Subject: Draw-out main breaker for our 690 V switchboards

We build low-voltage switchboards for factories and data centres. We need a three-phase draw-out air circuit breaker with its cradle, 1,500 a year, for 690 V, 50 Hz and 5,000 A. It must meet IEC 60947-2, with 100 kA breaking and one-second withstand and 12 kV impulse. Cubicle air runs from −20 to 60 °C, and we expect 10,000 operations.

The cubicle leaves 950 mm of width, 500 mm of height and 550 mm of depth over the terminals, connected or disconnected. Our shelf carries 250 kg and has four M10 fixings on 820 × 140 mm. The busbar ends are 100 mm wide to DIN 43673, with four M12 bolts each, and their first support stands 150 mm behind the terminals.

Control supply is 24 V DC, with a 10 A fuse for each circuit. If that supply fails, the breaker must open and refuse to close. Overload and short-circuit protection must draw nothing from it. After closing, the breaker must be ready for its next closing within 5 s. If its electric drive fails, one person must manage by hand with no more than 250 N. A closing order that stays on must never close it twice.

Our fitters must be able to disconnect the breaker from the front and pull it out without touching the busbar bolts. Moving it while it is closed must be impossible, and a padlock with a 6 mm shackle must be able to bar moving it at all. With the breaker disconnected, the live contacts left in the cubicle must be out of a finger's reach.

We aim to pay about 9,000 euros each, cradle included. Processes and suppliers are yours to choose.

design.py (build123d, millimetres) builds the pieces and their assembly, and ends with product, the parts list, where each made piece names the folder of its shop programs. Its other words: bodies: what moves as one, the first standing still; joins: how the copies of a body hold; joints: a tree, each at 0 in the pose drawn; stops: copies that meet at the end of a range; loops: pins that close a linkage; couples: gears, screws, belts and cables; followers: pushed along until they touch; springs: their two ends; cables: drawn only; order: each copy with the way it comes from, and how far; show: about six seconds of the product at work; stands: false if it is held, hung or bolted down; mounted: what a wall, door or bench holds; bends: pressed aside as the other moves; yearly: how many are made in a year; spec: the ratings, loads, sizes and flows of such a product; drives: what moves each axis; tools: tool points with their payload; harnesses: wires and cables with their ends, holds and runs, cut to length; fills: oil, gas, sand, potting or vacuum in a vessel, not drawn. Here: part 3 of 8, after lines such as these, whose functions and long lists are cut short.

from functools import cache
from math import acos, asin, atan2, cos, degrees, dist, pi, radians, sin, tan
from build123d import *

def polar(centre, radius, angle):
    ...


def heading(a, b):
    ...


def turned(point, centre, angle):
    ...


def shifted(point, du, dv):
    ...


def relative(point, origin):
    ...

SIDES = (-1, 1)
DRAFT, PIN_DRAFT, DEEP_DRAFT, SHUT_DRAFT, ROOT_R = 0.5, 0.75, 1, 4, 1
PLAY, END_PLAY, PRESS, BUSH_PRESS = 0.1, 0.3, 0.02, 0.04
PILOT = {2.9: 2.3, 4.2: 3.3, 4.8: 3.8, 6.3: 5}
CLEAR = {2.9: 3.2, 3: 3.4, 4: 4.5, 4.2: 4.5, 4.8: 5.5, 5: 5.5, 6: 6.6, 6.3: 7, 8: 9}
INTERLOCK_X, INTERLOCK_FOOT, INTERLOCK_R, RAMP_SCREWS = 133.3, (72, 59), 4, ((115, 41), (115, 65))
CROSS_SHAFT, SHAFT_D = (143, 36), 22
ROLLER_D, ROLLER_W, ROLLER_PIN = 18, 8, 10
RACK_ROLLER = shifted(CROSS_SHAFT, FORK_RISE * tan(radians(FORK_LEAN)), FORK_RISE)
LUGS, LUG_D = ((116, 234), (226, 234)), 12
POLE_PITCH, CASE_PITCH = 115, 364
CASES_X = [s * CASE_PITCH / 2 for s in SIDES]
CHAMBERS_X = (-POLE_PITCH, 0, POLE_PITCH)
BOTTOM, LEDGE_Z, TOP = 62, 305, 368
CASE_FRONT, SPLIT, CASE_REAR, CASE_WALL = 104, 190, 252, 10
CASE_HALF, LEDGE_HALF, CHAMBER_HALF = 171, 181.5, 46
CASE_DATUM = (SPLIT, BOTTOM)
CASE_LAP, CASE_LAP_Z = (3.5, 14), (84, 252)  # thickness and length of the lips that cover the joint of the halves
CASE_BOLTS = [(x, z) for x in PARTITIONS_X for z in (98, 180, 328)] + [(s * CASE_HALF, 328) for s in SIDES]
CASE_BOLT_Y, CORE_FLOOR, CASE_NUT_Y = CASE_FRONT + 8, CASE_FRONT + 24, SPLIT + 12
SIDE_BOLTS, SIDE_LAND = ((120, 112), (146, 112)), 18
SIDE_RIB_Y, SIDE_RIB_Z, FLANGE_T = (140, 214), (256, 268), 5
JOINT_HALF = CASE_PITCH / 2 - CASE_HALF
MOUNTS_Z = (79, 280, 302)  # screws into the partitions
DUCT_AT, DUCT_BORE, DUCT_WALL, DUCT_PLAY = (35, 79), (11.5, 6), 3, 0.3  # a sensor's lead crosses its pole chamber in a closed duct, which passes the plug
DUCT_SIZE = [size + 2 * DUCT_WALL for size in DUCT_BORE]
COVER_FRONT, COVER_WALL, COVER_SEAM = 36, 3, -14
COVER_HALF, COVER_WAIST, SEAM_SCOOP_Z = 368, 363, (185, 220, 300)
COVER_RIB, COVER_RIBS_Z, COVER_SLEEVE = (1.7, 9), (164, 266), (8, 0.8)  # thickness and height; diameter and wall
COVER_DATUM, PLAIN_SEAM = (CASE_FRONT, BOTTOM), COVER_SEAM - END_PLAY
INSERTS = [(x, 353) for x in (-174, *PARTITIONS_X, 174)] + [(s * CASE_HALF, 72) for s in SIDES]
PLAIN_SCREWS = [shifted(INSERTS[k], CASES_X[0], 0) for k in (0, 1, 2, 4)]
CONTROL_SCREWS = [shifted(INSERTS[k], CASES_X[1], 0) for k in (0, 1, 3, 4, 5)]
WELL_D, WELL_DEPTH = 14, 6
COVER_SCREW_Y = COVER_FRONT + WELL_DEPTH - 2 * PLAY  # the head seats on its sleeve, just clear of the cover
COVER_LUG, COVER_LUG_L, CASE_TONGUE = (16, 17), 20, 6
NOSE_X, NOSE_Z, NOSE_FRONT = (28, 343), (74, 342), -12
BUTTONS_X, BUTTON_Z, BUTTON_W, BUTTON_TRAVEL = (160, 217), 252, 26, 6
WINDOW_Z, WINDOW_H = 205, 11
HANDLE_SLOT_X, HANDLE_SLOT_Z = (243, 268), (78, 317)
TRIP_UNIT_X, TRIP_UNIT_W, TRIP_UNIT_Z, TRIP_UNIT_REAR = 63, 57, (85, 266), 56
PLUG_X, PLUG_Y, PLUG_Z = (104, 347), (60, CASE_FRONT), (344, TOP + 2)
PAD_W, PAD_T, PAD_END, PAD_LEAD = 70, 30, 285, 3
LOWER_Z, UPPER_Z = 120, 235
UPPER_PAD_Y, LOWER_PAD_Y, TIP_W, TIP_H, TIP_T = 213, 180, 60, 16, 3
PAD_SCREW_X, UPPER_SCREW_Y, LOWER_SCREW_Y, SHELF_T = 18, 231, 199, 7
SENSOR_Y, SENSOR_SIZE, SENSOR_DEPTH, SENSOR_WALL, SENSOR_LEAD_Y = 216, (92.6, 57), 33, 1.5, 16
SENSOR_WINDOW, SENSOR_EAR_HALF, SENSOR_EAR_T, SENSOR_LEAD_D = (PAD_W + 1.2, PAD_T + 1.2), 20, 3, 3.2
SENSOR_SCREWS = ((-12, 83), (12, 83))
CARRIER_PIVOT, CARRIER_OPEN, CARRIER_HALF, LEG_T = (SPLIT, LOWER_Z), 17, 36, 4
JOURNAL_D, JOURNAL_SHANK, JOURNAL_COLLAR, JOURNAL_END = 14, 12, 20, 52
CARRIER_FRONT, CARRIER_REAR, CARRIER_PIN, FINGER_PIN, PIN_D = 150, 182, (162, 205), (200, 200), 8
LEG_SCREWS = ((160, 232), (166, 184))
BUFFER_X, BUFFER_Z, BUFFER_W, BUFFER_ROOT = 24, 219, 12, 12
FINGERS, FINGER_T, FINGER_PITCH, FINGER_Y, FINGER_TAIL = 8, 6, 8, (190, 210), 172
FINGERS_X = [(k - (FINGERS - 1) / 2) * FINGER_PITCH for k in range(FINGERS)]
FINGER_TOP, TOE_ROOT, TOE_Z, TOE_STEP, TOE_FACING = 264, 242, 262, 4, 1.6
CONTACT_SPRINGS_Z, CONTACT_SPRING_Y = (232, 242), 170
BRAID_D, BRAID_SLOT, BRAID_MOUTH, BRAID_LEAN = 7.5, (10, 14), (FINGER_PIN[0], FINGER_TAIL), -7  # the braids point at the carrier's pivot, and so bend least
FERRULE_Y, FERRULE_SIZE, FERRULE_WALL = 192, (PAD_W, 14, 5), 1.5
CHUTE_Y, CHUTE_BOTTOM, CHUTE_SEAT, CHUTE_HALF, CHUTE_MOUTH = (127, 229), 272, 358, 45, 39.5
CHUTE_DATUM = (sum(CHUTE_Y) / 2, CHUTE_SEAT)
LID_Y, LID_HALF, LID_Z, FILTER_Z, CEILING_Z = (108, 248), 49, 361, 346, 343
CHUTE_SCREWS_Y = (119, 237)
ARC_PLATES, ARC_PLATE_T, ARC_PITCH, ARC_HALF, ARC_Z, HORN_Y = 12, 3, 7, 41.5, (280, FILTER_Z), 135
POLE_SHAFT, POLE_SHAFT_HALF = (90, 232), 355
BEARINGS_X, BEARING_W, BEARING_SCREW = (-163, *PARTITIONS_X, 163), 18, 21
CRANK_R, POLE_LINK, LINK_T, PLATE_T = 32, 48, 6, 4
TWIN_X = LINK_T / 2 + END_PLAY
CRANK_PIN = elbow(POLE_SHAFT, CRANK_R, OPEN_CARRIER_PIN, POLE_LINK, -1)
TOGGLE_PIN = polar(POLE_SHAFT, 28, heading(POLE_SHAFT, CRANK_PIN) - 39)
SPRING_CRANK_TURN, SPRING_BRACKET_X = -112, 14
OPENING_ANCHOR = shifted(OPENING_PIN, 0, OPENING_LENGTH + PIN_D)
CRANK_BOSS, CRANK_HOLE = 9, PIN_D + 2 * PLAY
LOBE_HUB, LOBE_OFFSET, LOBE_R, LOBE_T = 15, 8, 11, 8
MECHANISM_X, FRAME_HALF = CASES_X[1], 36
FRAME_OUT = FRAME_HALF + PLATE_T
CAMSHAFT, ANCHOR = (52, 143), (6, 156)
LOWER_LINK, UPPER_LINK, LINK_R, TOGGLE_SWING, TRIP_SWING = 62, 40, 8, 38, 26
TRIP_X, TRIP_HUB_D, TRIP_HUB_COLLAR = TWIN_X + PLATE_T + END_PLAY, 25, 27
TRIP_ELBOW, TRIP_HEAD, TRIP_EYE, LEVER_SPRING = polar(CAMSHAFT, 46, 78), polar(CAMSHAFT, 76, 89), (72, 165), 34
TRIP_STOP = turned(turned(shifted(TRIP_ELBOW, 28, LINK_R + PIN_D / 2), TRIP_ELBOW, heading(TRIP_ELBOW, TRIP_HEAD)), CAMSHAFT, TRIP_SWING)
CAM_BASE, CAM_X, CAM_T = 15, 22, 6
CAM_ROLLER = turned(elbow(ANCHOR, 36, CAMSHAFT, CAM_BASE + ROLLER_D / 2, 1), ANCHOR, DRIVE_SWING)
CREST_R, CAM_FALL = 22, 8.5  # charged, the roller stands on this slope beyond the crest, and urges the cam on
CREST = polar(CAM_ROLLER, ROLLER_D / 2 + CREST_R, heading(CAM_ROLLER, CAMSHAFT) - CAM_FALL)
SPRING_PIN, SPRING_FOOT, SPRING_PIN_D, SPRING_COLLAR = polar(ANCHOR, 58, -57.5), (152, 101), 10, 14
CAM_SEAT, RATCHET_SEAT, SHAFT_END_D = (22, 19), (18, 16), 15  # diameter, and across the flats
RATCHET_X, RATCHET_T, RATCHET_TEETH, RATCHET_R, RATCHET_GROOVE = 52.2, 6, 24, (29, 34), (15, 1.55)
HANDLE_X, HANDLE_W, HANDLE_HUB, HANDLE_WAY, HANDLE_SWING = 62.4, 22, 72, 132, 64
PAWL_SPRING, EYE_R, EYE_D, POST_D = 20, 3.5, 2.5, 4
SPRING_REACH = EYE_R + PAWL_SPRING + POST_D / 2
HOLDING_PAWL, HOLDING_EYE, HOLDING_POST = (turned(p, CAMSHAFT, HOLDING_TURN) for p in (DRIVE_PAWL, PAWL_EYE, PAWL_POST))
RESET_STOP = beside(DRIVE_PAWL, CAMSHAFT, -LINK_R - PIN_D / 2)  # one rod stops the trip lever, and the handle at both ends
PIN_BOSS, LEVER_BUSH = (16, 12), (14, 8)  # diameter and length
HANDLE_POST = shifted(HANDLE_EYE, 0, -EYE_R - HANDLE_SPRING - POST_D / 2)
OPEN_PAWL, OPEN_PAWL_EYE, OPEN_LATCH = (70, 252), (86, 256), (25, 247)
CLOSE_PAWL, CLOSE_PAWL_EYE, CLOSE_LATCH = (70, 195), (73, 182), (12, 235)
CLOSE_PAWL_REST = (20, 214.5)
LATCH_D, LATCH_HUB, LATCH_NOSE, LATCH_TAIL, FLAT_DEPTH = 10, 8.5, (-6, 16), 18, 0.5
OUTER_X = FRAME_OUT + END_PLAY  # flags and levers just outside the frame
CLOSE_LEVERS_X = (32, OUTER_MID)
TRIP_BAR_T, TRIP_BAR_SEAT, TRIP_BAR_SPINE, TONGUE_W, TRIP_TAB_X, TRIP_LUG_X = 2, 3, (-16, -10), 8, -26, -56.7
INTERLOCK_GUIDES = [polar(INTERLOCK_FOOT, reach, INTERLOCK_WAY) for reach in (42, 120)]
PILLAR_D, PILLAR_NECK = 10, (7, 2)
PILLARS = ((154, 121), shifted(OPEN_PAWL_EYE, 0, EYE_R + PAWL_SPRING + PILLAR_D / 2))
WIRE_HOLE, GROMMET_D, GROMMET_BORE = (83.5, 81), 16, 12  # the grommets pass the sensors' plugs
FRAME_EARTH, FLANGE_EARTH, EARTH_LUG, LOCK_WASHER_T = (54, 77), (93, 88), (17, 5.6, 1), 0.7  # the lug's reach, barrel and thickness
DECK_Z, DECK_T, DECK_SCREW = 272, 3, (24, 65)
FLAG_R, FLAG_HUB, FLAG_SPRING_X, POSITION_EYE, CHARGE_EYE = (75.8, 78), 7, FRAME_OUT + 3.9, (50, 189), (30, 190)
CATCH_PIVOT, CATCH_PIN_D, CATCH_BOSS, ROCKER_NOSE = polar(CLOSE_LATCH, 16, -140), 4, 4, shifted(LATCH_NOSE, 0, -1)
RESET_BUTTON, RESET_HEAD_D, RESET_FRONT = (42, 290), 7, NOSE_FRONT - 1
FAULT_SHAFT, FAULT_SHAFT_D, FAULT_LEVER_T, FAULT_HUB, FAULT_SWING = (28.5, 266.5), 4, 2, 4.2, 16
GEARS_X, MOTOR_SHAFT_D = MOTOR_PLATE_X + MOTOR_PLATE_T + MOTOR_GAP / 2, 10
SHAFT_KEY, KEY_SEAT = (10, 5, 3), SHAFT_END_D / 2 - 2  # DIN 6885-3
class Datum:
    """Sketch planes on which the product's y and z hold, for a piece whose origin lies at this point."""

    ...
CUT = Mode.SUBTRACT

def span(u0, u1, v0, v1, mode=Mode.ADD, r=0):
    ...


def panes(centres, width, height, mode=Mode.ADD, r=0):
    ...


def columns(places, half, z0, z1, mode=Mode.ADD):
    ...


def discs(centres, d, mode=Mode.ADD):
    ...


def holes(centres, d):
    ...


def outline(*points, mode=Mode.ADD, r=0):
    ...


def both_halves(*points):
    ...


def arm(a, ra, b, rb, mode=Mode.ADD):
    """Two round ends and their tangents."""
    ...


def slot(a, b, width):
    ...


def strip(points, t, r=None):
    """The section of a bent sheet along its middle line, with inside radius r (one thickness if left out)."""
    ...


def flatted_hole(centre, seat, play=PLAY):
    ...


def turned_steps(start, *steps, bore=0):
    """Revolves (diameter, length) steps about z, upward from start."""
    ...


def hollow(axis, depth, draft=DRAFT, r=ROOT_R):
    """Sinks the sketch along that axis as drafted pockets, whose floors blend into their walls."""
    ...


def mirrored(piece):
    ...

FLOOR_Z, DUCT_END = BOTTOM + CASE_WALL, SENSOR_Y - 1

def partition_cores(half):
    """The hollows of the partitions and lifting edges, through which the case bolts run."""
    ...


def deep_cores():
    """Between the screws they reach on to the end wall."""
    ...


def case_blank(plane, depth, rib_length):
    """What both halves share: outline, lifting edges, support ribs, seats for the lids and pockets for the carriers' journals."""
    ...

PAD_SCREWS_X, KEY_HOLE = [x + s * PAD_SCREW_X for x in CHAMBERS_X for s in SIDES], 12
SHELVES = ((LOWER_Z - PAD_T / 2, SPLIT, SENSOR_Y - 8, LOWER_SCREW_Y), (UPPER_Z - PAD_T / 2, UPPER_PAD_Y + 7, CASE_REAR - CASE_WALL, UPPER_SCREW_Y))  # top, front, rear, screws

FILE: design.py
@cache
def make_rear_case():
    """Closes the chambers and carries the pads and current sensors"""
    at, depth = Datum(CASE_DATUM), CASE_REAR - SPLIT
    (bulkhead, inner), pocket_top, land = (shelf[2] for shelf in SHELVES), 152, 8
    chamber_steps = ((FLOOR_Z, TOP, bulkhead), (pocket_top + 8, TOP, CHUTE_Y[1] + 1), (pocket_top + 8, CEILING_Z, inner))
    with BuildPart() as case:
        add(case_blank(at.back(SPLIT), depth, SIDE_RIB_Y[1] - SPLIT))
        for z0, z1, end in chamber_steps:
            with BuildSketch(at.back(SPLIT)):
                columns(CHAMBERS_X, CHAMBER_HALF, z0, z1)
            extrude(amount=end - SPLIT, taper=DRAFT, mode=CUT)
        with BuildSketch(at.front(SPLIT)):  # tongues locate the halves and lengthen the creepage between poles
            partition_cores(4.3)
        extrude(amount=CASE_TONGUE, taper=1)
        with BuildSketch(at.front(SPLIT)):  # lips lap over the joint and the journals' ends: no straight way leads from a pole to flange or spacer
            columns([s * (CASE_HALF - CASE_LAP[0] / 2) for s in SIDES], CASE_LAP[0] / 2, *CASE_LAP_Z)
        extrude(amount=CASE_LAP[1], taper=DRAFT)
        with BuildSketch(at.front(CASE_REAR)):
            partition_cores(6)
        extrude(amount=CASE_REAR - CASE_NUT_Y, taper=DRAFT, mode=CUT)
        with BuildSketch(at.front(CASE_NUT_Y)):
            deep_cores()
        extrude(amount=8, taper=1, mode=CUT)
        with BuildSketch(at.front(CASE_REAR)):
            columns(CHAMBERS_X, SENSOR_SIZE[0] / 2 + 0.8, FLOOR_Z, pocket_top)
        extrude(amount=CASE_REAR - SENSOR_Y, taper=DRAFT, mode=CUT)
        with BuildSketch(at.front(CASE_REAR)):
            discs(CASE_BOLTS, CLEAR[6] + 1.7)
        extrude(amount=depth + CASE_TONGUE + 1, taper=PIN_DRAFT, mode=CUT)
        with BuildSketch(at.front(SENSOR_Y + 1)):
            panes([shifted(DUCT_AT, x, 0) for x in CHAMBERS_X], *[size + DUCT_PLAY for size in DUCT_SIZE], r=DUCT_WALL + 1)
            discs([shifted(p, x, 0) for x in CHAMBERS_X for p in SENSOR_SCREWS], PILOT[4.2] + 0.2)
        extrude(amount=CASE_WALL, taper=PIN_DRAFT, mode=CUT)
        for z, y in ((LOWER_Z, SENSOR_Y), (UPPER_Z, CASE_REAR)):
            with BuildSketch(at.front(y + 1)):
                panes([(x, z) for x in CHAMBERS_X], PAD_W + 0.8, PAD_T + 0.8)
            extrude(amount=CASE_WALL + 2, taper=1, mode=CUT)
        for top, y0, y1, screw_y in SHELVES:  # two level lands carry the pad
            with BuildPart():
                with BuildSketch(at.front(y1)):
                    columns(CHAMBERS_X, PAD_SCREW_X + land, top - SHELF_T - PLAY, top + 1)
                extrude(amount=y1 - y0, taper=DRAFT)
                split(bisect_by=at.level(top), keep=Keep.BOTTOM)
                with BuildSketch(at.front(y0 - 1)):
                    columns(CHAMBERS_X, PAD_SCREW_X - land, top - 1, top + 1)
                extrude(amount=y0 - y1 - 2, taper=DRAFT, mode=CUT)
                with BuildSketch(at.level(top)):  # the screws stand in slots that are open along the pull
                    for x in PAD_SCREWS_X:
                        arm((x, screw_y), CLEAR[6] / 2, (x, y0), CLEAR[6] / 2 + 0.2)
                extrude(amount=-SHELF_T - 1, mode=CUT)
        with BuildSketch(at.level(BOTTOM)):  # way in for the lower pads' screws
            discs([(x, LOWER_SCREW_Y) for x in PAD_SCREWS_X], KEY_HOLE)
        extrude(amount=CASE_WALL + 1, mode=CUT)
        with BuildSketch(at.level(CHUTE_SEAT)):
            discs([(x, CHUTE_SCREWS_Y[1]) for x in CHAMBERS_X], PILOT[4.8])
        extrude(amount=FILTER_Z + 1 - CHUTE_SEAT, mode=CUT)
    return case.part


SPACER_Y, SPACER_TOP, SPACER_SLOT_W, SPACER_SLOT_Z = (126, 186), 122, ROLLER_W + 2, (66, 104)


@cache
def make_case_spacer():
    """U-shaped block between the cases, round the middle racking roller"""
    at, (front, rear), (low, roof) = Datum(RACK_ROLLER), SPACER_Y, SPACER_SLOT_Z
    with BuildPart() as spacer:
        with BuildSketch(at.side(0)):
            span(front, rear, low, SPACER_TOP)
            holes([SIDE_BOLTS[1]], CLEAR[8])
            holes([RACK_ROLLER], ROLLER_PIN - PRESS)
        extrude(amount=JOINT_HALF, both=True)
        with BuildSketch(at.front(rear)):
            columns([0], SPACER_SLOT_W / 2, low, roof)
        extrude(amount=rear - front, mode=CUT)
    return spacer.part


@cache
def make_joint_resin():
    """Poured between the two cases"""
    at, front, rear = Datum(CASE_DATUM), CASE_FRONT + 2, CASE_REAR - 2
    half = lambda y: JOINT_HALF + abs(y - SPLIT) * tan(radians(DRAFT))
    with BuildPart() as resin:
        with BuildSketch(at.level(SPACER_TOP)):
            outline(*both_halves(*[(half(y), y) for y in (front, SPLIT, rear)]))
        extrude(amount=LEDGE_Z - SPACER_TOP)
        with BuildSketch(at.level(SPACER_TOP)):  # shuts the gap in front of the spacer against fingers
            columns([0], JOINT_HALF, front, front + 8)
        extrude(amount=BOTTOM + 1 - SPACER_TOP)
        with BuildSketch(at.front(rear)):
            panes([(s * JOINT_HALF, INSERTS[-1][1]) for s in SIDES], COVER_LUG[0], COVER_LUG[1] + 2)
        extrude(amount=rear - front, mode=CUT)
        for s in SIDES:
            with BuildSketch(at.side(s * (JOINT_HALF - FLANGE_T))):
                span(*SIDE_RIB_Y, *SIDE_RIB_Z)
            extrude(amount=s * JOINT_HALF, mode=CUT)
    return resin.part


@cache
def make_support_flange():
    """Takes the case's rib in its slot, and carries two lugs and a racking roller"""
    front, rear, top = CASE_FRONT + 2, CASE_REAR - 6, 290
    with BuildPart() as flange:
        with BuildSketch(Datum(CASE_DATUM).side(0)):
            outline((front, 96), (130, 84), (130, BOTTOM + 2), (rear, BOTTOM + 2), (rear, top), (front, top), r=4)
            arm(FLANGE_EARTH, 7, SIDE_BOLTS[0], 7)
            holes([FLANGE_EARTH], 6)
            span(SIDE_RIB_Y[0] - 1, SIDE_RIB_Y[1] + 1, SIDE_RIB_Z[0], SIDE_RIB_Z[1] + END_PLAY, CUT)
            holes(SIDE_BOLTS, CLEAR[8])
            holes(LUGS, LUG_D - PRESS)
            holes([RACK_ROLLER], ROLLER_PIN - PRESS)
        extrude(amount=FLANGE_T / 2, both=True)
    return flange.part


SEAM_OPENING = ((COVER_FRONT + 14, BOTTOM + 7), (CASE_FRONT, BOTTOM + 4), (CASE_FRONT, TOP - 4), (COVER_FRONT + 14, TOP - 7))
TRIP_ROD_SLOT = [shifted(p, INTERLOCK_X, 0) for p in both_halves((2.5, INTERLOCK_FOOT[0] - 10), (5, CASE_FRONT))]
PLUG_OPENING = ((PLUG_X[0] - 0.5, PLUG_Y[0] - 0.5), (PLUG_X[1] + 0.5, PLUG_Y[0] - 0.5), (PLUG_X[1] + 3, CASE_FRONT), (PLUG_X[0] - 3, CASE_FRONT))
RECESS_FLOOR, RECESS_TOP, RECESS_WALL, RECESS_SILL = 28, 105, 2, 46
PAWL_NOTCH = ((31, 150), (15, 156), (0.5, 168), (0.5, 176), (13, 192), (31, 203))  # behind the handle, where the drive pawl swings through the recess's wall


def cover_shell(hand, seam, screws):
    """A tray from the seam to the outer edge on that hand, with a well for each screw."""
    at, depth, (low, belly, high) = Datum(COVER_DATUM), CASE_FRONT - COVER_FRONT, SEAM_SCOOP_Z
    rim = lambda w: ((seam + hand * w, BOTTOM + w), (hand * (COVER_WAIST - w), BOTTOM + w), (hand * (COVER_WAIST - w), LEDGE_Z - 5 + w / 2),
                     (hand * (COVER_HALF - w), LEDGE_Z + w / 2), (hand * (COVER_HALF - w), TOP - w), (seam + hand * w, TOP - w))
    with BuildPart() as shell:
        with BuildSketch(at.front(CASE_FRONT)):
            outline(*rim(0))
        extrude(amount=depth, taper=DEEP_DRAFT)
        fillet(shell.edges().group_by(Axis.Y)[0], COVER_WALL / 2)
        with BuildSketch(at.front(CASE_FRONT)):
            outline(*rim(COVER_WALL), r=2.5)
        hollow(Axis.Y, depth - COVER_WALL, DEEP_DRAFT)
        with BuildSketch(at.side(seam)):  # the inner wall is open for the pole shaft and the wiring
            outline(*SEAM_OPENING)
        extrude(amount=hand * 2 * COVER_WALL, mode=CUT)
        with BuildSketch(at.front(COVER_FRONT + 1)):
            outline(*[(seam + hand * reach, z) for reach, z in ((0, low), (10, low + 10), (10, belly), (5, belly + 10), (5, high - 5), (0, high))])
        extrude(amount=1, mode=CUT)
        with BuildSketch(at.front(COVER_FRONT + 2)):
            discs(screws, WELL_D + 3)
        extrude(amount=2 - WELL_DEPTH - COVER_WALL, taper=PIN_DRAFT)
        for d, length in ((COVER_SLEEVE[0] + 0.7, WELL_DEPTH + COVER_WALL + 1), (WELL_D, WELL_DEPTH)):
            with BuildSketch(at.front(COVER_FRONT)):
                discs(screws, d)
            extrude(amount=-length, taper=PIN_DRAFT, mode=CUT)
    return shell.part


@cache
def make_plain_cover():
    at, seam, (rib_t, rib_h), sunk = Datum(COVER_DATUM), PLAIN_SEAM, COVER_RIB, COVER_WALL - 0.5
    with BuildPart() as cover:
        add(cover_shell(-1, seam, PLAIN_SCREWS))
        with BuildSketch(at.front(COVER_FRONT + sunk)):  # ribs keep the wide face flat
            columns([CASES_X[0] + x for x in CHAMBERS_X], rib_t / 2, BOTTOM + sunk, TOP - sunk)
        extrude(amount=-rib_h, taper=DEEP_DRAFT)
        with BuildSketch(at.front(COVER_FRONT + sunk)):
            for z in COVER_RIBS_Z:
                span(sunk - COVER_WAIST, seam - sunk, z - rib_t / 2, z + rib_t / 2)
        extrude(amount=-rib_h, taper=DEEP_DRAFT)
    return cover.part


@cache
def make_cover_sleeve():
    """Stands on the case's insert and takes the screw's preload off the cover"""
    d, wall = COVER_SLEEVE
    return make_sleeve(d - 2 * wall, d, CASE_FRONT - COVER_SCREW_Y)


def handle_recess():
    with BuildPart(mode=Mode.PRIVATE) as recess:
        with BuildSketch(Datum(COVER_DATUM).front(NOSE_FRONT)):
            span(*HANDLE_SLOT_X, *HANDLE_SLOT_Z)
        extrude(amount=NOSE_FRONT - RECESS_FLOOR - RECESS_WALL, taper=DRAFT)
    return recess.part


@cache
def make_control_cover():
    at, wall, (x0, x1), (z0, z1) = Datum(COVER_DATUM), COVER_WALL, NOSE_X, NOSE_Z
    plinth, seam_w, seam_depth = 3, 1.6, 1.2
    panels = ((96, 136, 82, 170), (96, 136, 170, 234), (96, 136, 234, 315), (136, 241, 82, 315), (146, 174, 274, 315))
    label, counter, lock_blanks = (274, 337, 82, 262), (116, 176), ((116, 292), (116, 256))
    slot_left, slot_right = HANDLE_SLOT_X
    scoop = ((slot_right - 1, 283), (slot_right + 13, 298), (slot_right + 13, 312), (slot_right - 1, 312))
    buttons = [(x, BUTTON_Z) for x in BUTTONS_X]
    with BuildPart() as cover:
        with BuildSketch(at.front(COVER_FRONT)):
            span(x0, x1, z0, z1, r=4)
        extrude(amount=COVER_FRONT - NOSE_FRONT, taper=1.5)
        fillet(cover.edges().group_by(Axis.Y)[0], 1.5)
        add(cover_shell(1, COVER_SEAM, CONTROL_SCREWS))
        with BuildSketch(at.front(COVER_FRONT)):
            span(x0 - 7, x1 + 2, z0 - plinth, z1 + plinth, r=4)
        extrude(amount=plinth, taper=3)
        with BuildSketch(at.front(COVER_FRONT + wall)):
            span(x0 + wall, x1 - wall, z0 + wall, z1 - wall)
        extrude(amount=COVER_FRONT - NOSE_FRONT, taper=1.5, mode=CUT)
        with BuildSketch(at.front(COVER_FRONT + wall)):  # cored behind the plinth
            span(x0 - 7 + wall, x1 + 2 - wall, z0, z1, r=1)
        extrude(amount=plinth, taper=3, mode=CUT)
        with BuildSketch(at.front(NOSE_FRONT + 2 * wall)):  # guides of the buttons
            panes(buttons, BUTTON_W + 5, BUTTON_W + 5)
        extrude(amount=wall)
        with BuildSketch(at.front(NOSE_FRONT + RECESS_WALL)):  # the handle's recess is walled all round
            span(slot_left - RECESS_WALL, slot_right + RECESS_WALL, HANDLE_SLOT_Z[0] - RECESS_WALL, HANDLE_SLOT_Z[1] + RECESS_WALL)
        extrude(amount=NOSE_FRONT - RECESS_FLOOR, taper=DRAFT)
        add(handle_recess(), mode=CUT)
        with BuildSketch(at.side(slot_left - RECESS_WALL / 2)):  # its floor, and a sill that runs in under the handle's hub
            outline((RECESS_FLOOR, HANDLE_SLOT_Z[0]), (RECESS_FLOOR, RECESS_TOP), (RECESS_SILL, RECESS_TOP - 0.3), (RECESS_SILL, RECESS_TOP - RECESS_WALL + 0.2),
                    (RECESS_FLOOR + RECESS_WALL, RECESS_TOP - RECESS_WALL), (RECESS_FLOOR + RECESS_WALL, HANDLE_SLOT_Z[0]))
        extrude(amount=slot_right - slot_left + RECESS_WALL)
        with BuildSketch(at.side(slot_left)):
            outline(*PAWL_NOTCH)
        extrude(amount=wall, both=True, mode=CUT)
        with BuildSketch(at.front(NOSE_FRONT + seam_depth)):  # seams, knock-outs for locks and counter, and the label's recess
            discs(lock_blanks, 22)
            holes(lock_blanks, 22 - 2 * seam_w)
            for u0, u1, v0, v1 in panels:
                columns((u0, u1), seam_w / 2, v0 - seam_w / 2, v1 + seam_w / 2)
                panes([((u0 + u1) / 2, v) for v in (v0, v1)], u1 - u0, seam_w)
            panes([counter], 20, 8)
            span(*label)
        extrude(amount=seam_depth, mode=CUT)
        with BuildSketch(at.front(NOSE_FRONT + 1.5)):
            outline(*scoop)
        extrude(amount=1.5, mode=CUT)
        with BuildSketch(at.front(NOSE_FRONT)):
            panes(buttons, BUTTON_W + 0.7, BUTTON_W + 0.7, r=2)
            panes([(x, WINDOW_Z) for x in BUTTONS_X], BUTTON_W, WINDOW_H, r=2)
            discs([RESET_BUTTON], RESET_HEAD_D + 1)
            columns([TRIP_UNIT_X], TRIP_UNIT_W / 2 + 0.5, TRIP_UNIT_Z[0] - 0.5, TRIP_UNIT_Z[1] + 0.5)
        extrude(amount=-2 * wall - 1, taper=PIN_DRAFT, mode=CUT)
        with BuildSketch(at.level(TOP)):
            outline(*PLUG_OPENING)
        extrude(amount=-wall - 1, mode=CUT)
        with BuildSketch(at.level(BOTTOM)):
            outline(*TRIP_ROD_SLOT)
        extrude(amount=wall + 1, mode=CUT)
    return cover.part


BUTTON_DATUM = (NOSE_FRONT, BUTTON_Z)


def push_button(stem_x, latch, nose):
    """A hollow cap with a flange behind the cover and a blade that ends that far from the latch."""
    at, flange_y, wall = Datum(BUTTON_DATUM), NOSE_FRONT + 2 * COVER_WALL, 2
    centre, reach = [(0, BUTTON_Z)], latch[0] + nose
    with BuildPart() as button:
        with BuildSketch(at.front(flange_y)):
            panes(centre, BUTTON_W, BUTTON_W, r=2)
        extrude(amount=flange_y - NOSE_FRONT + 1.5, taper=DRAFT)
        fillet(button.edges().group_by(Axis.Y)[0], 1)
        with BuildSketch(at.front(flange_y + wall)):
            panes(centre, BUTTON_W + 8, BUTTON_W + 4, r=2)
        extrude(amount=wall)
        with BuildSketch(at.front(flange_y + wall)):
            panes(centre, BUTTON_W - 2 * wall, BUTTON_W - 2 * wall, r=1)
        hollow(Axis.Y, 7, r=wall / 4)
        with BuildSketch(at.back(NOSE_FRONT + 1)):
            panes([(-stem_x, latch[1] + LATCH_NOSE[1] - 2.2)], 2.4, 5)
        extrude(amount=reach - NOSE_FRONT - 1, taper=DRAFT)
    return button.part


@cache
def make_open_button():
    return push_button(MECHANISM_X + TRIP_TAB_X - BUTTONS_X[0], OPEN_LATCH, TRIP_BAR_SPINE[1])


@cache
def make_close_button():
    return push_button(MECHANISM_X + CLOSE_LEVERS_X[1] - BUTTONS_X[1], CLOSE_LATCH, LATCH_NOSE[0] - EYE_R)


# ---------------------------------------------------------------- poles

def terminal_pad(start, screw_y, hole_depth):
    at = Datum((start, 0))
    with BuildPart() as pad:
        with BuildSketch(at.back(start)):
            Rectangle(PAD_W, PAD_T)
        extrude(amount=PAD_END - start)
        chamfer(pad.edges().filter_by(Axis.X).group_by(Axis.Y)[-1], PAD_LEAD)
        with BuildSketch(at.level(-PAD_T / 2)):
            discs([(s * PAD_SCREW_X, screw_y) for s in SIDES], 6)
        extrude(amount=hole_depth, mode=CUT)
    return pad.part


@cache
def make_upper_pad():
    return terminal_pad(UPPER_PAD_Y, UPPER_SCREW_Y, PAD_T)


@cache
def make_lower_pad():
    return terminal_pad(LOWER_PAD_Y, LOWER_SCREW_Y, 16)


@cache
def make_braid_ferrule():
    """The lower ends of a pole's sixteen braids are pressed into it, and brazed to the pad with it."""
    width, depth, height = FERRULE_SIZE
    with BuildPart() as ferrule:
        with BuildSketch():
            RectangleRounded(width, depth, 2 * FERRULE_WALL)
            RectangleRounded(width - 2 * FERRULE_WALL, depth - 2 * FERRULE_WALL, FERRULE_WALL, mode=CUT)
        extrude(amount=height)
    return ferrule.part


@cache
def make_fixed_contact():
    with BuildPart() as tip:
        with BuildSketch(Datum().front(0)):
            Rectangle(TIP_W, TIP_H)
        extrude(amount=TIP_T)
    return tip.part


RUNNER_DATUM = (UPPER_SCREW_Y, UPPER_Z + PAD_T / 2)


@cache
def make_arc_runner():
    at, t = Datum(RUNNER_DATUM), 3
    foot, face, rear = RUNNER_DATUM[1] + t / 2, UPPER_PAD_Y - TIP_T + t / 2, CHUTE_Y[1] + 3
    with BuildPart() as runner:
        with BuildSketch(at.side(0)):
            strip([(UPPER_SCREW_Y + 9, foot), (face, foot), (face, foot + 14), (rear, foot + 32), (rear, CEILING_Z - 2)], t)
        extrude(amount=PAD_W / 2 - 5, both=True)
        with BuildSketch(at.level(RUNNER_DATUM[1])):
            discs([(s * PAD_SCREW_X, UPPER_SCREW_Y) for s in SIDES], CLEAR[6])
        extrude(amount=t, mode=CUT)
    return runner.part

@cache
def make_contact_carrier():
    at, (finger_front, _) = Datum(CARRIER_PIVOT), FINGER_Y
    front, rear, top, pin_z = CARRIER_FRONT, CARRIER_REAR, 250, CARRIER_PIN[1]
    with BuildPart() as carrier:
        with BuildSketch(at.side(0)):  # the ledge at the bottom stops the fingers' tails
            outline((rear, top), (front + 10, top - 0.4), (front, top - 10), (front, 185), (front + 10, FINGER_TAIL + 0.4), (rear, FINGER_TAIL), (finger_front, FINGER_TAIL + 0.2),
                    (finger_front, FINGER_TAIL + 8), (rear, FINGER_TAIL + 12))
            holes([CARRIER_PIN], PIN_D + PLAY)
        extrude(amount=CARRIER_HALF, both=True)
        with BuildSketch(at.back(front)):
            columns([0], TWIN_X + PLAY, pin_z - 14, pin_z + 21)
        extrude(amount=CARRIER_PIN[0] + 11 - front, taper=DRAFT, mode=CUT)
        for x, z, width, depth in ((13.5, 189, 12, 25), (11, 220, 7, 25), (13.5, 237, 12, 15)):
            with BuildSketch(at.back(front)):
                panes([(s * x, z) for s in SIDES], width, 12, r=2)
            extrude(amount=depth, taper=1, mode=CUT)
        with BuildSketch(at.back(front)):
            panes([(s * BUFFER_X, BUFFER_Z) for s in SIDES], BUFFER_W + END_PLAY, BUFFER_W + END_PLAY)
        extrude(amount=BUFFER_ROOT, taper=DRAFT, mode=CUT)
        with BuildSketch(at.front(rear)):
            panes([(s * 20, pin_z) for s in SIDES], 22, 11, r=2)
            discs([(x, z) for x in FINGERS_X for z in CONTACT_SPRINGS_Z], 6.6)
        extrude(amount=rear - CONTACT_SPRING_Y, taper=DRAFT, mode=CUT)
        for s in SIDES:
            with BuildSketch(at.side(s * CARRIER_HALF)):
                discs(LEG_SCREWS, PILOT[4.2])
            extrude(amount=-s * 14, mode=CUT)
    return carrier.part


@cache
def make_opening_buffer():
    """Stands in the carrier and stops it against the chamber's front wall."""
    wall = [turned((CASE_FRONT + CASE_WALL, z), CARRIER_PIVOT, -CARRIER_OPEN) for z in (BOTTOM, TOP)]
    with BuildPart() as buffer:
        with BuildSketch(Datum(CARRIER_PIN).side(0)):
            span(CASE_FRONT, CARRIER_FRONT + BUFFER_ROOT, BUFFER_Z - BUFFER_W / 2, BUFFER_Z + BUFFER_W / 2)
            outline(*wall, (0, TOP), mode=CUT)
        extrude(amount=BUFFER_W / 2, both=True)
    return buffer.part


@cache
def make_carrier_leg():
    with BuildPart() as leg:
        with BuildSketch(Datum(CARRIER_PIVOT).side(0)):
            outline(shifted(CARRIER_PIVOT, -10, -11), shifted(CARRIER_PIVOT, 11, -11), shifted(FINGER_PIN, 10, 8), shifted(LEG_SCREWS[0], 10, 9),
                    shifted(LEG_SCREWS[0], -8, 9), shifted(LEG_SCREWS[1], -12, -2), shifted(CARRIER_PIVOT, -10, 34), r=7)
            holes([CARRIER_PIVOT], JOURNAL_SHANK)
            holes([CARRIER_PIN, FINGER_PIN], PIN_D - PRESS)
            holes(LEG_SCREWS, CLEAR[4.2])
        extrude(amount=LEG_T / 2, both=True)
    return leg.part


@cache
def make_carrier_journal():
    """Glass epoxy: the nearest live metal is the leg, 22 mm from earthed steel round the lap of the case halves. The case wall keeps it in the leg."""
    collar = CHAMBER_HALF - END_PLAY - CARRIER_HALF - LEG_T
    with BuildPart() as journal:
        turned_steps(-LEG_T, (JOURNAL_SHANK + 2 * PRESS, LEG_T), (JOURNAL_COLLAR, collar), (JOURNAL_D, JOURNAL_END - CHAMBER_HALF + END_PLAY))
        chamfer([journal.edges().sort_by(Axis.Z)[k] for k in (0, -1)], 0.4)
    return journal.part


def finger_outline(mode=Mode.ADD):
    front, rear = FINGER_Y
    outline((front, FINGER_TAIL), (rear, FINGER_TAIL), (rear, TOE_ROOT), (rear + TOE_STEP, TOE_Z), (rear - 4, FINGER_TOP), (front, FINGER_TOP), mode=mode, r=2)


@cache
def make_contact_finger():
    """The arcing toe stands above the seat of the main contact; the pressed ends of two braids are welded into the slot of its tail."""
    with BuildPart() as finger:
        with BuildSketch(Datum(FINGER_PIN).side(0)):
            finger_outline()
            with Locations(BRAID_MOUTH):
                RectangleRounded(BRAID_SLOT[0], 2 * BRAID_SLOT[1], 2, BRAID_LEAN, mode=CUT)
            holes([FINGER_PIN], PIN_D + PLAY)
        extrude(amount=FINGER_T / 2, both=True)
    return finger.part


@cache
def make_moving_contact():
    """The crown carries the current; the facing on the arcing toe meets the runner first, rocks off it as the crown wipes, and parts last."""
    half, edge, crown = 6, 2.7, 3.3
    rear, end = FINGER_Y[1], TOE_Z - 2
    face, rise = rear + TOE_FACING, TOE_STEP * (end - TOE_ROOT) / (TOE_Z - TOE_ROOT)
    with BuildPart() as tip:
        with BuildSketch(Datum().side(0)):
            with BuildLine():
                Polyline((edge, half), (0, half), (0, -half), (edge, -half))
                ThreePointArc((edge, -half), (crown, 0), (edge, half))
            make_face()
        extrude(amount=FINGER_T / 2, both=True)
        with BuildSketch(Datum((rear, UPPER_Z)).side(0)):
            outline((rear, UPPER_Z), (face, UPPER_Z), (face, TOE_ROOT), (face + rise, end), (rear, end), r=0.5)
            finger_outline(CUT)
        extrude(amount=FINGER_T / 2, both=True)
    return tip.part


@cache
def make_gas_seal():
    """A comb on the finger pin: its fins space the fingers and keep the arc's gas from the braids."""
    at, (front, rear), z = Datum(FINGER_PIN), FINGER_Y, FINGER_PIN[1]
    with BuildPart() as comb:
        with BuildSketch(at.front(rear + 2.5)):
            columns([0], CARRIER_HALF - 0.2, z - 14, z + 14)
        extrude(amount=rear - front, taper=DRAFT)
        with BuildSketch(at.back(front)):  # two ribs on each end fin meet the carrier's leg
            columns(FINGERS_X, FINGER_T / 2 + END_PLAY, z - 15, z + 15)
            panes([(s * CARRIER_HALF, z + k * 12) for s in SIDES for k in (-1, 0, 1)], 6, 10.5)
        extrude(amount=rear - front, taper=DRAFT, mode=CUT)
        with BuildSketch(at.side(0)):
            discs([FINGER_PIN], PIN_D + 0.2)
        extrude(amount=CARRIER_HALF, both=True, mode=CUT)
    return comb.part


def flat_link(length, thickness, first_hole, second_hole, eye=LINK_R):
    with BuildPart() as link:
        with BuildSketch(Datum().side(0)):
            arm((0, 0), eye, (length, 0), eye)
            holes([(0, 0)], first_hole)
            holes([(length, 0)], second_hole)
        extrude(amount=thickness / 2, both=True)
    return link.part


@cache
def make_pole_link():
    """Glass epoxy: it insulates the carrier's live pins and legs from the earthed pole shaft."""
    return flat_link(POLE_LINK, LINK_T, PIN_D + PLAY, PIN_D + PLAY, CRANK_BOSS)


@cache
def make_sensor_housing():
    at, wall, (width, height) = Datum(), SENSOR_WALL, SENSOR_SIZE
    screws = [shifted(p, 0, -LOWER_Z) for p in SENSOR_SCREWS]
    with BuildPart() as housing:
        with BuildSketch(at.front(SENSOR_DEPTH)):
            RectangleRounded(width, height, 5)
        extrude(amount=SENSOR_DEPTH, taper=DRAFT)
        with BuildSketch(at.front(SENSOR_EAR_T)):
            span(-SENSOR_EAR_HALF, SENSOR_EAR_HALF, screws[0][1] - 7, -height / 3, r=3)
        extrude(amount=SENSOR_EAR_T, taper=1)
        with BuildSketch(at.front(SENSOR_DEPTH)):
            RectangleRounded(width - 2 * wall, height - 2 * wall, 5 - wall)
        extrude(amount=SENSOR_DEPTH - wall, taper=DRAFT, mode=CUT)
        with BuildSketch(at.back(0)):
            RectangleRounded(*[size + 2 * wall for size in SENSOR_WINDOW], wall)
        extrude(amount=SENSOR_DEPTH, taper=DRAFT)
        with BuildSketch(at.back(0)):
            Rectangle(*SENSOR_WINDOW)
        extrude(amount=SENSOR_DEPTH, taper=DRAFT, mode=CUT)
        with BuildSketch(at.back(0)):
            discs(screws, CLEAR[4.2])
        extrude(amount=SENSOR_EAR_T, mode=CUT)
        with BuildSketch(at.level(-height / 2)):
            discs([(DUCT_AT[0], SENSOR_LEAD_Y)], SENSOR_LEAD_D)
        extrude(amount=2 * wall, mode=CUT)
    return housing.part


@cache
def make_sensor_lid():
    with BuildPart() as lid:
        with BuildSketch(Datum().back(0)):
            RectangleRounded(*SENSOR_SIZE, 5)
            Rectangle(*SENSOR_WINDOW, mode=CUT)
        extrude(amount=SENSOR_WALL)
    return lid.part


CORE_WINDOW, CORE_CORNER, RING_BUILD, FORMER_DEPTH, TOROID_BUILD, COIL_ENDS_X = (78, 40), 3, 4, 3, 1, 28
CORE_TAPE, CORE_BUILD, COIL_EYE, COIL_BUILD = 15, 0.8, (16.4, 1.4), 3.8


def sensor_ring(inner=0, outer=RING_BUILD):
    """A ring round the lower pad, between these distances from the window."""
    for grow, mode in ((outer, Mode.ADD), (inner, CUT)):
        RectangleRounded(*[size + 2 * grow for size in CORE_WINDOW], CORE_CORNER + grow, mode=mode)


@cache
def make_sensor_core():
    """Eight turns of 80% nickel-iron tape, laced through both windings. Its 10.5 mm2 saturate at 0.75 T, a quarter into each half wave at 2500 A."""
    inner = (RING_BUILD - COIL_EYE[1] + PLAY) / 2
    with BuildPart() as core:
        with BuildSketch(Datum().front(0)):
            sensor_ring(inner, inner + CORE_BUILD)
        extrude(amount=CORE_TAPE / 2, both=True)
    return core.part


@cache
def make_sensor_winding():
    """Two in series, 3600 turns and 37 ohm, feed the trip unit: 18 mA into 18 V at 500 A; warm, 0.25 A and 2.8 W into the shorted bridge at 2500 A."""
    with BuildPart() as winding:
        with BuildSketch(Datum().side(0)):
            RectangleRounded(*[size + 2 * COIL_BUILD for size in COIL_EYE], COIL_BUILD)
            Rectangle(*COIL_EYE, mode=CUT)
        extrude(amount=PAD_W / 2, both=True)
    return winding.part


@cache
def make_coil_former():
    with BuildPart() as former:
        with BuildSketch(Datum().front(0)):
            sensor_ring()
        extrude(amount=FORMER_DEPTH / 2, both=True)
    return former.part


@cache
def make_measuring_coil():
    """Air-cored, so that it stays linear up to the full short-circuit current."""
    with BuildPart() as coil:
        with BuildSketch(Datum().front(0)):
            sensor_ring(-TOROID_BUILD, RING_BUILD + TOROID_BUILD)
        extrude(amount=FORMER_DEPTH / 2 + TOROID_BUILD, both=True)
        with BuildSketch(Datum().front(0)):
            sensor_ring()
        extrude(amount=FORMER_DEPTH / 2, both=True, mode=CUT)
        with BuildSketch(Datum().front(0)):  # where its ends leave
            discs([(COIL_ENDS_X, -(CORE_WINDOW[1] + RING_BUILD) / 2)], SENSOR_LEAD_D)
        extrude(amount=FORMER_DEPTH, mode=CUT)
    return coil.part


GROOVES_Y = [HORN_Y + k * ARC_PITCH for k in range(ARC_PLATES + 1)]


@cache
def make_chute_box():
    """Grooved walls for the horn and the arc plates, hung in the case by its flange."""
    at, (front, rear), wall, ease = Datum(CHUTE_DATUM), CHUTE_Y, 3, 0.8
    with BuildPart() as box:
        with BuildSketch(at.level(CHUTE_SEAT)):
            span(-CHUTE_HALF, CHUTE_HALF, front, rear)
        extrude(amount=CHUTE_BOTTOM - CHUTE_SEAT, taper=DRAFT)
        with BuildSketch(at.level(CHUTE_SEAT)):
            span(-LID_HALF, LID_HALF, *LID_Y, r=3)
            holes([(0, y) for y in CHUTE_SCREWS_Y], CLEAR[4.8])
        extrude(amount=LID_Z - CHUTE_SEAT)
        with BuildSketch(at.level(LID_Z)):  # open at the rear, toward the runner
            columns([0], CHUTE_MOUTH, front + wall + 0.2, rear + ease)
        extrude(amount=CHUTE_BOTTOM - LID_Z, taper=DRAFT, mode=CUT)
        with BuildSketch(at.level(LID_Z)):
            panes([(0, y) for y in GROOVES_Y], 2 * (ARC_HALF + ease), ARC_PLATE_T + 2 * ease)
        extrude(amount=ARC_Z[0] - LID_Z, taper=DRAFT, mode=CUT)
        with BuildSketch(at.level(LID_Z)):
            columns([0], ARC_HALF + ease, front + wall, rear - wall)
        extrude(amount=FILTER_Z - LID_Z, taper=DRAFT, mode=CUT)
    return box.part


@cache
def make_arc_plate():
    height, mouth, notch = ARC_Z[1] - ARC_Z[0], 30, 26
    with BuildPart() as plate:
        with BuildSketch(Datum().front(0)):
            outline(*both_halves((2, notch), (8, 12), (mouth, 0), (ARC_HALF, 0), (ARC_HALF, height)), r=1)
        extrude(amount=ARC_PLATE_T / 2, both=True)
    return plate.part


@cache
def make_arc_horn():
    """Stands in the first groove; its tail reaches toward the open fingers."""
    at, tail = Datum(), (20, -11)
    with BuildPart() as horn:
        with BuildSketch(at.front(0)):
            columns([0], ARC_HALF, 0, ARC_Z[1] - ARC_Z[0])
        extrude(amount=ARC_PLATE_T / 2, both=True)
        with BuildSketch(at.side(0)):
            strip([(0, 1), (0, -5), tail], ARC_PLATE_T)
        extrude(amount=PAD_W / 2 - 5, both=True)
    return horn.part


@cache
def make_chute_filter():
    with BuildPart() as foam:
        with BuildSketch():
            Rectangle(2 * ARC_HALF, CHUTE_Y[1] - CHUTE_Y[0] - 6.4)
        extrude(amount=LID_Z - FILTER_Z - 0.5)  # the lid must not crush it
    return foam.part


LID_SEAT = LID_Z + 2.5


@cache
def make_chute_lid():
    at = Datum(CHUTE_DATUM)
    screws = [(0, y) for y in CHUTE_SCREWS_Y]
    vents = [(x, CHUTE_DATUM[0] + k * 18) for x in (-26, 0, 26) for k in range(-2, 3)]
    with BuildPart() as lid:
        with BuildSketch(at.level(LID_Z)):
            span(-LID_HALF, LID_HALF, *LID_Y, r=3)
        extrude(amount=TOP - LID_Z, taper=2)
        with BuildSketch(at.level(LID_Z)):
            panes(vents, 19, 10)
        extrude(amount=TOP - LID_Z, taper=3, mode=CUT)
        with BuildSketch(at.level(LID_Z)):
            discs(screws, CLEAR[4.8])
        extrude(amount=TOP - LID_Z, mode=CUT)
        with BuildSketch(at.level(TOP)):
            discs(screws, 11)
        extrude(amount=LID_SEAT - TOP, taper=2, mode=CUT)
    return lid.part


# ---------------------------------------------------------------- pole shaft

@cache
def make_pole_shaft():
    with BuildPart() as shaft:
        Cylinder(SHAFT_D / 2, 2 * POLE_SHAFT_HALF)
        chamfer(shaft.edges().filter_by(GeomType.CIRCLE), 1)
    return shaft.part


def shaft_crank(pins, hole):
    with BuildPart() as crank:
        with BuildSketch(Datum(POLE_SHAFT).side(0)):
            discs([POLE_SHAFT], 29)
            for pin in (CRANK_PIN, TOGGLE_PIN):
                arm(POLE_SHAFT, CRANK_BOSS, pin, CRANK_BOSS)
            arm(CRANK_PIN, CRANK_BOSS, TOGGLE_PIN, CRANK_BOSS)
            holes([POLE_SHAFT], SHAFT_D + PLAY)
            holes(pins, hole)
        extrude(amount=PLATE_T / 2, both=True)
    return crank.part


@cache
def make_pole_crank():
    """Welded on in pairs; the link pin has the play that the welding jig needs."""
    return shaft_crank([CRANK_PIN, TOGGLE_PIN], CRANK_HOLE)


@cache
def make_spring_crank():
    """Carries the post of an opening spring."""
    return shaft_crank([CRANK_PIN], PIN_D - PRESS)


@cache
def make_lobe_cam():
    """Works a flag or a switch, and locates its shaft against a bearing."""
    with BuildPart() as cam:
        with BuildSketch(Datum().side(0)):
            arm((0, 0), LOBE_HUB, (LOBE_OFFSET, 0), LOBE_R)
            holes([(0, 0)], SHAFT_D + PLAY)
        extrude(amount=LOBE_T)
    return cam.part


CAP_FOOT = 8


@cache
def make_bearing_cap():
    at = Datum()
    with BuildPart() as cap:
        with BuildSketch(at.side(0)):
            span(-CAP_FOOT, 0, -BEARING_SCREW - 8, BEARING_SCREW + 8)
            discs([(-1.5, 0)], 29)
            span(0, SHAFT_D, -SHAFT_D, SHAFT_D, CUT)
            holes([(0, 0)], SHAFT_D + PLAY)
        extrude(amount=BEARING_W / 2, both=True)
        with BuildSketch(at.front(0)):
            discs([(0, s * BEARING_SCREW) for s in SIDES], CLEAR[6.3])
        extrude(amount=CAP_FOOT, mode=CUT)
    return cap.part


BRACKET_DATUM = (CASE_FRONT, MOUNTS_Z[1])


@cache
def make_spring_bracket():
    """Anchors an opening spring; x = 0 runs through its screws."""
    at, mid, edge = Datum(BRACKET_DATUM), SPRING_BRACKET_X + PLATE_T / 2, CASE_FRONT - 2 * PLATE_T
    low, high = MOUNTS_Z[1] - 10, MOUNTS_Z[2] + 12
    with BuildPart() as bracket:
        with BuildSketch(at.side(SPRING_BRACKET_X)):
            outline((edge, low), (edge - 10, low), shifted(OPENING_ANCHOR, -10, -20), shifted(OPENING_ANCHOR, -10, 10), shifted(OPENING_ANCHOR, 10, 10), (edge, high))
            holes([OPENING_ANCHOR], PIN_D - PRESS)
        extrude(amount=PLATE_T)
        with BuildSketch(at.level(low)):
            strip([(mid, edge - 1), (mid, CASE_FRONT - PLATE_T / 2), (-10, CASE_FRONT - PLATE_T / 2)], PLATE_T)
        extrude(amount=high - low)
        with BuildSketch(at.front(CASE_FRONT)):
            discs([(0, z) for z in MOUNTS_Z[1:]], CLEAR[6.3])
        extrude(amount=PLATE_T, mode=CUT)
    return bracket.part


# ---------------------------------------------------------------- mechanism

TRIP_POST, CLOSE_PAWL_POST = polar(TRIP_EYE, EYE_R + LEVER_SPRING + POST_D / 2, -49), shifted(CLOSE_PAWL_EYE, SPRING_REACH, 0)
LATCH_EYES = [shifted(OPEN_LATCH, 12, -10), shifted(CLOSE_LATCH, 14, 0)]
LATCH_POSTS = [polar(eye, SPRING_REACH, way) for eye, way in zip(LATCH_EYES, (0, 40))]
POSITION_POST, CHARGE_POST = (shifted(eye, 0, -SPRING_REACH) for eye in (POSITION_EYE, CHARGE_EYE))


def frame_plate(pin_holes, post_holes):
    """A side plate with feet bent outward and a ledge bent inward; x = 0 is its inner face."""
    at, mid, bend = Datum(CAMSHAFT), PLATE_T / 2, 2 * PLATE_T
    nose, face, edge, low, top = NOSE_FRONT + 5, NOSE_FRONT + 8 + BUTTON_TRAVEL, CASE_FRONT - bend, 68, DECK_Z - bend
    feet, ledge, tail = ((70, 87), (270, 312)), (58, 72), (162, 91, 128)
    screw_x, sill = POLE_PITCH / 2 - FRAME_HALF, OPEN_LATCH[1] + TRIP_BAR_SEAT - 1  # the trip bar crosses over the sill
    with BuildPart() as plate:
        with BuildSketch(at.side(0)):
            outline((nose, 100), (42, 84), (42, low), (edge, low), (edge, tail[1]), (tail[0], tail[1]), (tail[0], tail[2]), (CASE_FRONT - 1, tail[2]),
                    (CASE_FRONT - 1, 200), (edge, 207), (edge, feet[1][1]), (77, feet[1][1]), (77, top), (22, top), (16.5, sill), (face, sill), (face, 176), (nose, 167))
            arm(shifted(FAULT_SHAFT, 0, -5), 5.5, FAULT_SHAFT, 5)
            holes([FAULT_SHAFT], FAULT_SHAFT_D + PLAY)
            slot(POLE_SHAFT, shifted(POLE_SHAFT, 20, 0), 2 * LOBE_HUB + 2)  # clears the weld of the lobe beside it
            holes([CATCH_PIVOT], 2 * CATCH_BOSS + 2)  # clears the closing rocker's pin
            holes([CAMSHAFT], CAM_SEAT[0] - PRESS)
            holes([ANCHOR], LEVER_BUSH[0])
            holes([SPRING_FOOT], SPRING_PIN_D - PRESS)
            holes([OPEN_LATCH, CLOSE_LATCH], LATCH_D + PLAY)
            holes([OPEN_PAWL, RESET_STOP, TRIP_STOP, CLOSE_PAWL, *pin_holes], PIN_D - PRESS)
            holes([TRIP_POST, *post_holes], POST_D - PRESS)
            holes(PILLARS, CLEAR[6])
            holes([WIRE_HOLE], GROMMET_D)
            holes([FRAME_EARTH], 6)
        extrude(amount=PLATE_T)
        for z0, z1 in feet:
            with BuildSketch(at.level(z0)):
                strip([(mid, edge - 1), (mid, CASE_FRONT - mid), (screw_x + 8, CASE_FRONT - mid)], PLATE_T)
            extrude(amount=z1 - z0)
        with BuildSketch(at.front(ledge[1])):
            strip([(mid, top - 1), (mid, DECK_Z - mid), (DECK_SCREW[0] - FRAME_HALF - 7, DECK_Z - mid)], PLATE_T)
        extrude(amount=ledge[1] - ledge[0])
        with BuildSketch(at.front(CASE_FRONT)):
            discs([(screw_x, z) for z in MOUNTS_Z], CLEAR[6.3])
        extrude(amount=PLATE_T, mode=CUT)
        with BuildSketch(at.level(DECK_Z)):
            discs([shifted(DECK_SCREW, -FRAME_HALF, 0)], 4)
        extrude(amount=-PLATE_T, mode=CUT)
    return plate.part


@cache
def make_frame_plate_right():
    return frame_plate([HOLDING_PAWL], [CLOSE_PAWL_POST, CLOSE_PAWL_REST, HOLDING_POST, HANDLE_POST, CHARGE_POST, LATCH_POSTS[1]])


@cache
def make_frame_plate_left():
    return mirrored(frame_plate(INTERLOCK_GUIDES, [LATCH_POSTS[0], POSITION_POST]))


@cache
def make_pin_boss():
    """Welded to the right plate and reamed with it, where a pin stands out under load."""
    return make_sleeve(PIN_D - PRESS, *PIN_BOSS)


@cache
def make_frame_pillar():
    """The groove in its middle takes a spring's hook."""
    end = (PILLAR_D, FRAME_HALF - PILLAR_NECK[1] / 2)
    with BuildPart() as pillar:
        turned_steps(-FRAME_HALF, end, PILLAR_NECK, end)
        with Locations(*[pillar.faces().sort_by(Axis.Z)[k] for k in (0, -1)]):
            Hole(3, 14)
    return pillar.part


HANDLE_SHOULDER, HANDLE_CLIP_X = HANDLE_X - 0.2, HANDLE_X + HANDLE_W + 0.2
CAMSHAFT_FLATS = ((-CAM_X - CAM_T, -CAM_X, CAM_SEAT), (CAM_X, CAM_X + CAM_T, CAM_SEAT), (OUTER_X, HANDLE_SHOULDER, RATCHET_SEAT))


@cache
def make_camshaft():
    """From the middle outward: seat of the trip lever, flats for the cams, journals, flats and clip groove for the ratchet, and the end for handle and motor."""
    cam_end, ratchet_end, shoulder, groove, end = CAM_X + CAM_T, RATCHET_X + RATCHET_T, HANDLE_SHOULDER, 1.35, 157
    with BuildPart() as shaft:
        turned_steps(-FRAME_OUT, (RATCHET_SEAT[0], FRAME_OUT - cam_end), (CAM_SEAT[0], 2 * cam_end), (RATCHET_SEAT[0], ratchet_end - cam_end),
                     RATCHET_GROOVE, (RATCHET_SEAT[0], shoulder - ratchet_end - RATCHET_GROOVE[1]),
                     (SHAFT_END_D, HANDLE_CLIP_X - shoulder), (12, groove), (SHAFT_END_D + PRESS, end - HANDLE_CLIP_X - groove))
        chamfer([shaft.edges().sort_by(Axis.Z)[k] for k in (0, -1)], 0.5)
        for z0, z1, (d, flats) in CAMSHAFT_FLATS:
            with BuildSketch(Plane.XY.offset(z0)):
                panes([(0, s * (flats / 2 + 2)) for s in SIDES], d, 4)
            extrude(amount=z1 - z0, mode=CUT)
        with BuildSketch(Plane.ZX.offset(KEY_SEAT)):
            with Locations((GEARS_X - MECHANISM_X, 0)):
                SlotOverall(*SHAFT_KEY[:2])
        extrude(amount=SHAFT_KEY[2], mode=CUT)
    return shaft.part


@cache
def make_cam_bush():
    with BuildPart() as bush:
        turned_steps(-PLATE_T, (CAM_SEAT[0] + BUSH_PRESS, PLATE_T), (26, FRAME_HALF - CAM_X - CAM_T - 0.2), bore=RATCHET_SEAT[0] + PLAY)
    return bush.part


@cache
def make_charging_cam():
    """A spiral that rises ever more gently, a round crest just before the charged position, and a cliff."""
    roller, centre, crest = heading(CAMSHAFT, CAM_ROLLER), (0, 0), relative(CREST, CAMSHAFT)
    cliff, start, steps = 6, 40, 16
    shoulder, top, brink = (polar(crest, CREST_R, way) for way in (heading(centre, crest) + 8, heading(centre, crest), heading(CREST, CAM_ROLLER) - cliff))
    sweep = (roller - start - heading(centre, shoulder)) % 360
    rise = lambda share: CAM_BASE + (dist(centre, shoulder) - CAM_BASE) * share * (1.45 - 0.45 * share)
    spiral = [polar(centre, rise(k / steps), roller - start - sweep * k / steps) for k in range(steps + 1)]
    foot = polar(centre, CAM_BASE, roller + cliff)
    with BuildPart() as cam:
        with BuildSketch(Datum().side(0)) as track:
            with BuildLine():
                Spline(*spiral[::-1])
                ThreePointArc(spiral[0], polar(centre, CAM_BASE, roller - cliff), foot)
                Line(foot, brink)
                ThreePointArc(brink, top, spiral[-1])
            make_face()
            fillet([track.vertices().sort_by_distance((*corner, 0))[0] for corner in (foot, spiral[0])], 7)
            flatted_hole(centre, CAM_SEAT, -PRESS)
        extrude(amount=CAM_T / 2, both=True)
    return cam.part


@cache
def make_trip_hub():
    """Runs on the camshaft between the cams; a trip lever is pressed against each side of its collar."""
    half = CAM_X - 0.2
    end = (TRIP_HUB_D + BUSH_PRESS, half - TRIP_X)
    with BuildPart() as hub:
        turned_steps(-half, end, (TRIP_HUB_COLLAR, 2 * TRIP_X), end, bore=CAM_SEAT[0] + PLAY)
        chamfer([rim.sort_by(SortBy.RADIUS)[-1] for rim in hub.edges().filter_by(GeomType.CIRCLE).group_by(Axis.Z).groups[::3]], 0.5)
    return hub.part
